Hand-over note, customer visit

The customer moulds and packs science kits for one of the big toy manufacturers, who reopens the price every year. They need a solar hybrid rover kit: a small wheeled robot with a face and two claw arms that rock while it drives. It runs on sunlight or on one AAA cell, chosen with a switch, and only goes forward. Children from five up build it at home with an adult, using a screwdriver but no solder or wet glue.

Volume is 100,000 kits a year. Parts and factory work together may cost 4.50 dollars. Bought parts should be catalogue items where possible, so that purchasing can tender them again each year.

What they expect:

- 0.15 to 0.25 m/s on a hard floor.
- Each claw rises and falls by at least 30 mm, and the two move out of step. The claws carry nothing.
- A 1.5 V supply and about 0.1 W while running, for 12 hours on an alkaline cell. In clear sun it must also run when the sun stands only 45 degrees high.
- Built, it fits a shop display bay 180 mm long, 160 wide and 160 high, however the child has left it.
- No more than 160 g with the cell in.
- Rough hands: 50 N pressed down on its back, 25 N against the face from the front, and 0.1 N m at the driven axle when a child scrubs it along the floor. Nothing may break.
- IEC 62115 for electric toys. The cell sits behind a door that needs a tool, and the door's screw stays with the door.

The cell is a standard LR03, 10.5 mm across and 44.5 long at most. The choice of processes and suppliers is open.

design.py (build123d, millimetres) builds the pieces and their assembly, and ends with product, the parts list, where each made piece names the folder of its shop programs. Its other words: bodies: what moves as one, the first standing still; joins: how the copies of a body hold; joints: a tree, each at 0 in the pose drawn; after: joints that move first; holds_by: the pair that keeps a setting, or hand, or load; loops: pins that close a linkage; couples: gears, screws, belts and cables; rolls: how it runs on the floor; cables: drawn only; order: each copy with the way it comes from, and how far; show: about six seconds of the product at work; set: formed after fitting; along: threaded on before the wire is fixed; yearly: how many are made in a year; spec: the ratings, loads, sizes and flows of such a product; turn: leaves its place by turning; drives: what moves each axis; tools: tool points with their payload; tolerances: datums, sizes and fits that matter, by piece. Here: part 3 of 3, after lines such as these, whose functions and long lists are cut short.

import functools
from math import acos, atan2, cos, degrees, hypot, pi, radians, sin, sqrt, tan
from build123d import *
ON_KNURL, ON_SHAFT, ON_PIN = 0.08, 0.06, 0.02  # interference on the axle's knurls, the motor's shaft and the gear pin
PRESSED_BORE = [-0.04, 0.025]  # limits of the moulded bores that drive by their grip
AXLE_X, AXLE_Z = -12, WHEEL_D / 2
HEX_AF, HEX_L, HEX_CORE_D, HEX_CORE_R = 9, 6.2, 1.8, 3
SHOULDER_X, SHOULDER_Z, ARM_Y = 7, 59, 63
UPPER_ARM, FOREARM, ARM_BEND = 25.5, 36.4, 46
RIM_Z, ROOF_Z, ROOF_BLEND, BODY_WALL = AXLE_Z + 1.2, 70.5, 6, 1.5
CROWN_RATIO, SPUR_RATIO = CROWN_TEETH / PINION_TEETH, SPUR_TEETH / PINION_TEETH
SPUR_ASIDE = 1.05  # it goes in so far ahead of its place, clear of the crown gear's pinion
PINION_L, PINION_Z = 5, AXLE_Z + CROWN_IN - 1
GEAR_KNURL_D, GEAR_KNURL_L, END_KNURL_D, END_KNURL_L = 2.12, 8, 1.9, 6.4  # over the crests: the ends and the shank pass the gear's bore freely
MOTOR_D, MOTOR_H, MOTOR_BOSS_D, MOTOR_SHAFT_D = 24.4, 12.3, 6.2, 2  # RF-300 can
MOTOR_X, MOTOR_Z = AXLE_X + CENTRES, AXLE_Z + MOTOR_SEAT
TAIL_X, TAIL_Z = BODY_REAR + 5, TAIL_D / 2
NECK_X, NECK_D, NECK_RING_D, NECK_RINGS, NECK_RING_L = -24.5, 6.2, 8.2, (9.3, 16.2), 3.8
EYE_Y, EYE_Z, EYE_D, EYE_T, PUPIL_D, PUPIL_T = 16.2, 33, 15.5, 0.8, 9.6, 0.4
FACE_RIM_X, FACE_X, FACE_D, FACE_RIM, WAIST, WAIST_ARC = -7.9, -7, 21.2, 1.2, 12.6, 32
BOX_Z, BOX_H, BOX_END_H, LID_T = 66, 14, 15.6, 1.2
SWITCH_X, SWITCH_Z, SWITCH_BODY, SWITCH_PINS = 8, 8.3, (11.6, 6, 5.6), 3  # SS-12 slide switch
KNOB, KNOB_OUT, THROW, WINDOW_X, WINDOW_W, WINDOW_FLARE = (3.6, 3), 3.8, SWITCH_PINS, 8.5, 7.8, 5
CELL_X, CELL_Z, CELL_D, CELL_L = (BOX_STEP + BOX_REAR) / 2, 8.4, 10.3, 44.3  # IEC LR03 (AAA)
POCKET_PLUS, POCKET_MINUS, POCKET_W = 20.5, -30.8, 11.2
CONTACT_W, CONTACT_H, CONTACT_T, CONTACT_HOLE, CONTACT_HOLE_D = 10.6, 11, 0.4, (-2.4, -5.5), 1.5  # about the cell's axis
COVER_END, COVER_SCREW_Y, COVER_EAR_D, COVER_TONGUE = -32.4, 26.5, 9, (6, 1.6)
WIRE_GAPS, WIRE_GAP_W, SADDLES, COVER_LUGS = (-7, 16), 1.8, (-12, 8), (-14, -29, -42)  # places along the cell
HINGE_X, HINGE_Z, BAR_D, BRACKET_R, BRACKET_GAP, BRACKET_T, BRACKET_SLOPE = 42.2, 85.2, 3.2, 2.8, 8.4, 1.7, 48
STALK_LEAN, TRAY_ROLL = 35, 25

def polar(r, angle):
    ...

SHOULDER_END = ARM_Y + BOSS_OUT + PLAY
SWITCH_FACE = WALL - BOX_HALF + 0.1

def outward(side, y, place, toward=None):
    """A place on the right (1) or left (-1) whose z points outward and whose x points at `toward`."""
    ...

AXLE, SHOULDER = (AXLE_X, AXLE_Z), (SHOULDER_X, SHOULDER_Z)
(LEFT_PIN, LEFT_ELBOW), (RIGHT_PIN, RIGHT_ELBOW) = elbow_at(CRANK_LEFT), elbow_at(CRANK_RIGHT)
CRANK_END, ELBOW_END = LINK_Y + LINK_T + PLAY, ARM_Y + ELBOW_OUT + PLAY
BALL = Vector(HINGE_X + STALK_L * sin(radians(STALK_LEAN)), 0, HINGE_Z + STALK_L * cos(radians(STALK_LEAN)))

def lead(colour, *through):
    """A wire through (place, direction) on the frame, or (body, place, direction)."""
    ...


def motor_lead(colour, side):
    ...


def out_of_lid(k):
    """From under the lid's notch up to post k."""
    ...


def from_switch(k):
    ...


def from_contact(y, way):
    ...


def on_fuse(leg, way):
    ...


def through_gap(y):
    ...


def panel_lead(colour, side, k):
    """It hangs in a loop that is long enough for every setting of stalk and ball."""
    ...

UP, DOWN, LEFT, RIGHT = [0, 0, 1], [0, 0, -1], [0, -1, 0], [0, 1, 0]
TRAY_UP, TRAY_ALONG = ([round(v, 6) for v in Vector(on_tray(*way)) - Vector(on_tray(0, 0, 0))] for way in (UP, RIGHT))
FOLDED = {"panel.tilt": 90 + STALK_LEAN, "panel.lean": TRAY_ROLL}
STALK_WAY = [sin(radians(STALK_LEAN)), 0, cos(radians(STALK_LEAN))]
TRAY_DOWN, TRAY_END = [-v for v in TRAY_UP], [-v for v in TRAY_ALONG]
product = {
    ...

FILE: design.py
    "bodies": {
        "frame": ["Body-1"],
        "axle": ["Axle-1", "Axle gear-1", "Hex hub-1", "Hex hub-2", "Wheel-1", "Wheel-2", "Plug-1", "Plug-2"],
        "crown": ["Crown gear-1"],
        "rotor": ["Motor shaft-1", "Motor pinion-1"],
        "left arm": ["Left arm-1"],
        "right arm": ["Right arm-1"],
        "left link": ["Link-1", "Plug-3"],
        "right link": ["Link-2", "Plug-4"],
        "tail wheel": ["Tail wheel-1"],
        "knob": ["Switch knob-1"],
        "stalk": ["Stalk-1"],
        "panel": ["Panel tray-1", "Solar panel-1", "Lead tab-1", "Lead tab-2", "Screw-3", "Screw-4"],
    },
    "joins": [
        ["Gear pin-1", "Gear case-1", "press"], ["Motor pinion-1", "Motor shaft-1", "press"], ["Axle gear-1", "Axle-1", "press"],
        *[[name, "Body-1", "snap"] for name in ("Gear case-1", "Tail fork-1", "Head-1", "Power box-1")],
        ["Switch lid-1", "Power box-1", "glue"], ["Fuse-1", "Power box-1", "glue"],  # solvent cement on the lid's rebate and pegs, hot melt under the fuse
        ["Cell spring-1", "Cell contact-2", "solder"], ["Solar panel-1", "Panel tray-1", "snap"],
        *[[f"{a}-{k}", b.format(k), how] for k in (1, 2) for a, b, how in (("Hex hub", "Axle-1", "press"), ("Wheel", "Hex hub-{}", "press"), ("Eye", "Head-1", "glue"))],
        ["Tail wheel-1", "Tail fork-1", "snap"], ["Stalk-1", "Power box-1", "snap"], ["Stalk-1", "Panel tray-1", "snap"],
        *[[f"Plug-{k}", pin, "snap"] for k, pin in enumerate(("Wheel-1", "Wheel-2", "Link-1", "Link-2", "Body-1", "Body-1"), 1)],
        *[[f"Terminal eyelet-{k}", other, how] for k in (1, 2, 3) for other, how in (("Switch lid-1", "stake"), (f"Terminal cap-{k}", "press"))],
    ],
    "joints": [
        {"name": "axle", "type": "hinge", "on": "frame", "moves": "axle", "at": [AXLE_X, 0, AXLE_Z], "axis": LEFT},
        {"name": "crown", "type": "hinge", "on": "frame", "moves": "crown", "at": [MOTOR_X, 0, AXLE_Z], "axis": LEFT},
        {"name": "motor", "type": "hinge", "on": "frame", "moves": "rotor", "at": [MOTOR_X, 0, MOTOR_Z], "axis": UP},
        # shoulders and elbows have no stops: their ranges are the strokes that the cranks give
        {"name": "left shoulder", "type": "hinge", "on": "frame", "moves": "left arm", "at": [SHOULDER_X, -SHOULDER_END + 2, SHOULDER_Z], "axis": RIGHT, "range": [-14, 27.6]},
        {"name": "right shoulder", "type": "hinge", "on": "frame", "moves": "right arm", "at": [SHOULDER_X, SHOULDER_END - 2, SHOULDER_Z], "axis": RIGHT, "range": [-39.5, 2.2]},
        {"name": "left elbow", "type": "hinge", "on": "left arm", "moves": "left link", "at": [LEFT_ELBOW[0], 1 - ELBOW_END, LEFT_ELBOW[1]], "axis": RIGHT, "range": [-13.6, 34.7]},
        {"name": "right elbow", "type": "hinge", "on": "right arm", "moves": "right link", "at": [RIGHT_ELBOW[0], ELBOW_END - 1, RIGHT_ELBOW[1]], "axis": RIGHT, "range": [-12, 36.3]},
        {"name": "tail wheel", "type": "hinge", "on": "frame", "moves": "tail wheel", "at": [TAIL_X, 0, TAIL_Z], "axis": LEFT},
        {"name": "switch", "type": "slide", "on": "frame", "moves": "knob", "at": [SWITCH_X, SWITCH_FACE, BOX_Z + SWITCH_Z], "axis": [1, 0, 0], "range": [0, THROW], "holds_by": ["Switch-1", "Switch knob-1"]},
        {"name": "stalk", "type": "hinge", "on": "frame", "moves": "stalk", "at": [HINGE_X, 0, HINGE_Z], "axis": RIGHT, "range": [-126, 104], "after": FOLDED, "holds_by": ["Stalk-1", "Power box-1"]},
        {"name": "panel", "type": "ball", "on": "stalk", "moves": "panel", "at": list(BALL), "axis": UP, "range": {"tilt": [-63, 128], "lean": [-8, 58], "turn": [-180, 180]},
         "after": {"panel.tilt": STALK_LEAN}, "holds_by": ["Panel tray-1", "Stalk-1"]},  # it spins right round the stalk, as far as its leads allow
    ],
    "loops": [
        {"between": ["left link", "axle"], "at": [LEFT_PIN[0], 1 - CRANK_END, LEFT_PIN[1]], "axis": RIGHT},
        {"between": ["right link", "axle"], "at": [RIGHT_PIN[0], CRANK_END - 1, RIGHT_PIN[1]], "axis": RIGHT},
    ],
    "couples": [
        {"follows": "crown", "drive": "axle", "ratio": -SPUR_RATIO, "between": ["Crown gear-1", "Axle gear-1"]},
        {"follows": "motor", "drive": "crown", "ratio": -CROWN_RATIO, "between": ["Motor pinion-1", "Crown gear-1"]},
    ],
    # 0.22 mN m running and 0.86 mN m stalled behind the fuse, through 30 : 1 at 70%; 80 turns a minute are 0.19 m/s
    "drives": [{"joint": "axle", "by": ["Motor-1", "Motor shaft-1"], "rated": 0.0046, "peak": 0.018, "speed": 480}],
    "rolls": {"along": [-1, 0, 0], "wheels": [["axle", "Wheel-1"], ["axle", "Wheel-2"], ["tail wheel", "Tail wheel-1"]], "driven_by": "axle"},
    "tools": [{"on": arm, "at": list((outward(side, ARM_Y, SHOULDER, elbow) * Pos(UPPER_ARM, 0, 0) * Pos(*polar(FOREARM, side * ARM_BEND), 0)).position), "payload_kg": 0}
              for arm, side, elbow in (("Left arm-1", -1, LEFT_ELBOW), ("Right arm-1", 1, RIGHT_ELBOW))],  # the claws only wave
    # Supply: the AAA cell, 1.5 V through a 0.4 A fuse, or the panel, 1.5 V and 80 mA. The motor takes 70 mA at its rated load, and 0.22 A stalled.
    # There is no driver, sensor or brake: the changeover switch is the only control.
    # Right post, red: cell plus through the fuse, panel plus, motor plus. Middle post, blue: panel minus, the switch's front pin.
    # Left post, black: the switch's middle pin, motor minus. The switch's rear pin goes to the cell's minus.
    # The leads are soldered at contacts, fuse and switch, crimped and soldered at the tabs, and wedged by the caps at the posts.
    "cables": [
        motor_lead("red", 1),
        motor_lead("black", -1),
        lead("red", from_contact(POCKET_PLUS - CONTACT_T, -1), through_gap(WIRE_GAPS[1]), on_fuse(0, (-1, 0, 0))),
        lead("red", on_fuse(1, LEFT), ((4, 4, BOX_Z + 5), (-0.9, -0.3, 0.2)), *out_of_lid(1)),
        lead("blue", from_switch(-1), ((2, -3.5, BOX_Z + 5), (-0.7, 0.7, 0)), *out_of_lid(0)),
        lead("black", from_switch(0), ((3.5, -7, BOX_Z + 6.5), (-0.8, 0.6, 0)), *out_of_lid(-1)),
        lead("black", from_contact(POCKET_MINUS + CONTACT_T, 1), from_contact(WIRE_GAPS[0] - 4, 1), through_gap(WIRE_GAPS[0]), (from_switch(1)[0], LEFT)),
        panel_lead("red", -1, 1),
        panel_lead("blue", 1, 0),
    ],
    "order": [
        {"put": ["Body-1"]},
        {"group": "drive", "steps": [
            {"put": ["Gear case-1"]},
            {"put": ["Crown gear-1"], "from": DOWN, "travel": 25},
            {"put": ["Gear pin-1"], "from": RIGHT, "travel": 30},
            {"put": ["Axle gear-1"], "path": [[-SPUR_ASIDE, 0, 0], [0, 0, -27]]},
            {"put": ["Axle-1"], "from": RIGHT, "travel": 105},  # it slides freely until its middle knurl bites, and the press's stop centres it
            {"put": ["Hex hub-1"], "from": LEFT, "travel": 8},
            {"put": ["Hex hub-2"], "from": RIGHT, "travel": 8},
            {"group": "motor", "steps": [{"put": ["Motor-1", "Motor shaft-1"]}, {"put": ["Motor pinion-1"], "from": DOWN, "travel": 8}]},
            {"put": ["@motor"], "from": UP, "travel": 18},
            {"put": ["Motor cover-1"], "from": UP, "travel": 10},
            {"put": ["Screw-1", "Screw-2"], "from": UP, "travel": 15},
        ]},
        {"put": ["@drive"], "from": DOWN, "travel": 36},
        {"put": ["Wheel-1"], "from": LEFT, "travel": 15},
        {"put": ["Wheel-2"], "from": RIGHT, "travel": 15},
        {"group": "tail", "steps": [{"put": ["Tail fork-1"]}, {"put": ["Tail wheel-1"], "from": DOWN, "travel": 15}]},
        {"put": ["@tail"], "from": DOWN, "travel": 12},
        *[step for k, arm, way in ((1, "Left arm-1", LEFT), (2, "Right arm-1", RIGHT)) for step in (
            {"put": [f"Link-{k}"], "from": way, "travel": 8},
            {"put": [arm], "from": way, "travel": 16},
            {"put": [f"Plug-{k}", f"Plug-{k + 2}", f"Plug-{k + 4}"], "from": way, "travel": 8})],
        {"group": "power", "steps": [
            {"put": ["Power box-1"]},
            {"put": ["Cell contact-1"], "from": UP, "travel": 16},
            {"group": "minus", "steps": [{"put": ["Cell contact-2"]}, {"put": ["Cell spring-1"], "from": RIGHT, "travel": 5}]},
            {"put": ["@minus"], "from": UP, "travel": 16},
            {"put": ["Switch-1", "Switch knob-1"], "from": UP, "travel": 12},
            {"put": ["Fuse-1"], "from": UP, "travel": 16},
            {"group": "lid", "steps": [{"put": ["Switch lid-1"]}, {"put": [f"Terminal eyelet-{k}" for k in (1, 2, 3)], "from": UP, "travel": 8}]},
            {"put": ["@lid"], "from": UP, "travel": 8},
            {"group": "solar", "steps": [
                {"put": ["Panel tray-1"]},
                {"put": ["Solar panel-1"], "from": TRAY_ALONG, "travel": 55},
                {"put": ["Lead tab-1", "Lead tab-2"], "from": TRAY_END, "travel": 10},
                {"put": ["Screw-3", "Screw-4"], "from": TRAY_DOWN, "travel": 10},
                {"put": ["Stalk-1"], "from": TRAY_DOWN, "travel": 8},
            ]},
            {"put": ["@solar"], "from": STALK_WAY, "travel": 8},
        ]},
        {"put": ["@power"], "from": UP, "travel": 8},
        {"put": [f"Terminal cap-{k}" for k in (1, 2, 3)], "from": UP, "travel": 8},
        {"group": "head", "steps": [{"put": ["Head-1"]}, *[{"put": [f"Eye-{k}", f"Pupil-{k}"], "from": [-1, 0, 0], "travel": 5} for k in (1, 2)]]},
        {"put": ["@head"], "from": [-1, 0, 0], "travel": 20},
        {"put": ["Cell-1"], "from": UP, "travel": 14},
        {"put": ["Cell cover-1"], "turn": {"at": [CELL_X, COVER_END, BOX_Z + BOX_H], "axis": [1, 0, 0], "angle": 6}, "path": [[0, 2.5, 0.3], [0, 0, 6]]},
        {"put": ["Captive screw-1"], "from": UP, "travel": 14},
    ],
    "show": [
        {"move": {"stalk": -STALK_LEAN, "panel.tilt": 10, "panel.lean": TRAY_ROLL}, "seconds": 0.8},
        {"move": {"axle": 720}, "seconds": 2.2, "steady": True},
        {"move": {"stalk": -90 - STALK_LEAN, **FOLDED}, "seconds": 1},
        {"move": {"switch": THROW}, "seconds": 0.4},
        {"move": {"axle": 1440}, "seconds": 1.6, "steady": True},
    ],
    "tolerances": {name: {"features": [{"at": [0, 0, z], "d": d, "size": PRESSED_BORE}]} for name, z, d in (
        ("Motor pinion", PINION_L / 2, MOTOR_SHAFT_D - ON_SHAFT), ("Axle gear", 0, GEAR_KNURL_D - ON_KNURL), ("Hex hub", HEX_L / 2, END_KNURL_D - ON_KNURL))},
    "spec": {"grams": 135, "volts": 1.5, "watts": 0.1, "run_hours": 12,
             # a child's hand: 50 N down on the power box, 25 N against the head, and 0.1 N m to spin the motor up when the rover is scrubbed along
             "loads": [{"on": "Power box-1", "newtons": 50, "way": DOWN, "at": [CELL_X, 0, BOX_Z + BOX_H]}, {"on": "Head-1", "newtons": 25, "way": [1, 0, 0], "at": [NECK_X + FACE_X, 0, ROOF_Z + EYE_Z]},
                       {"joint": "axle", "newton_metres": 0.1}]},
}
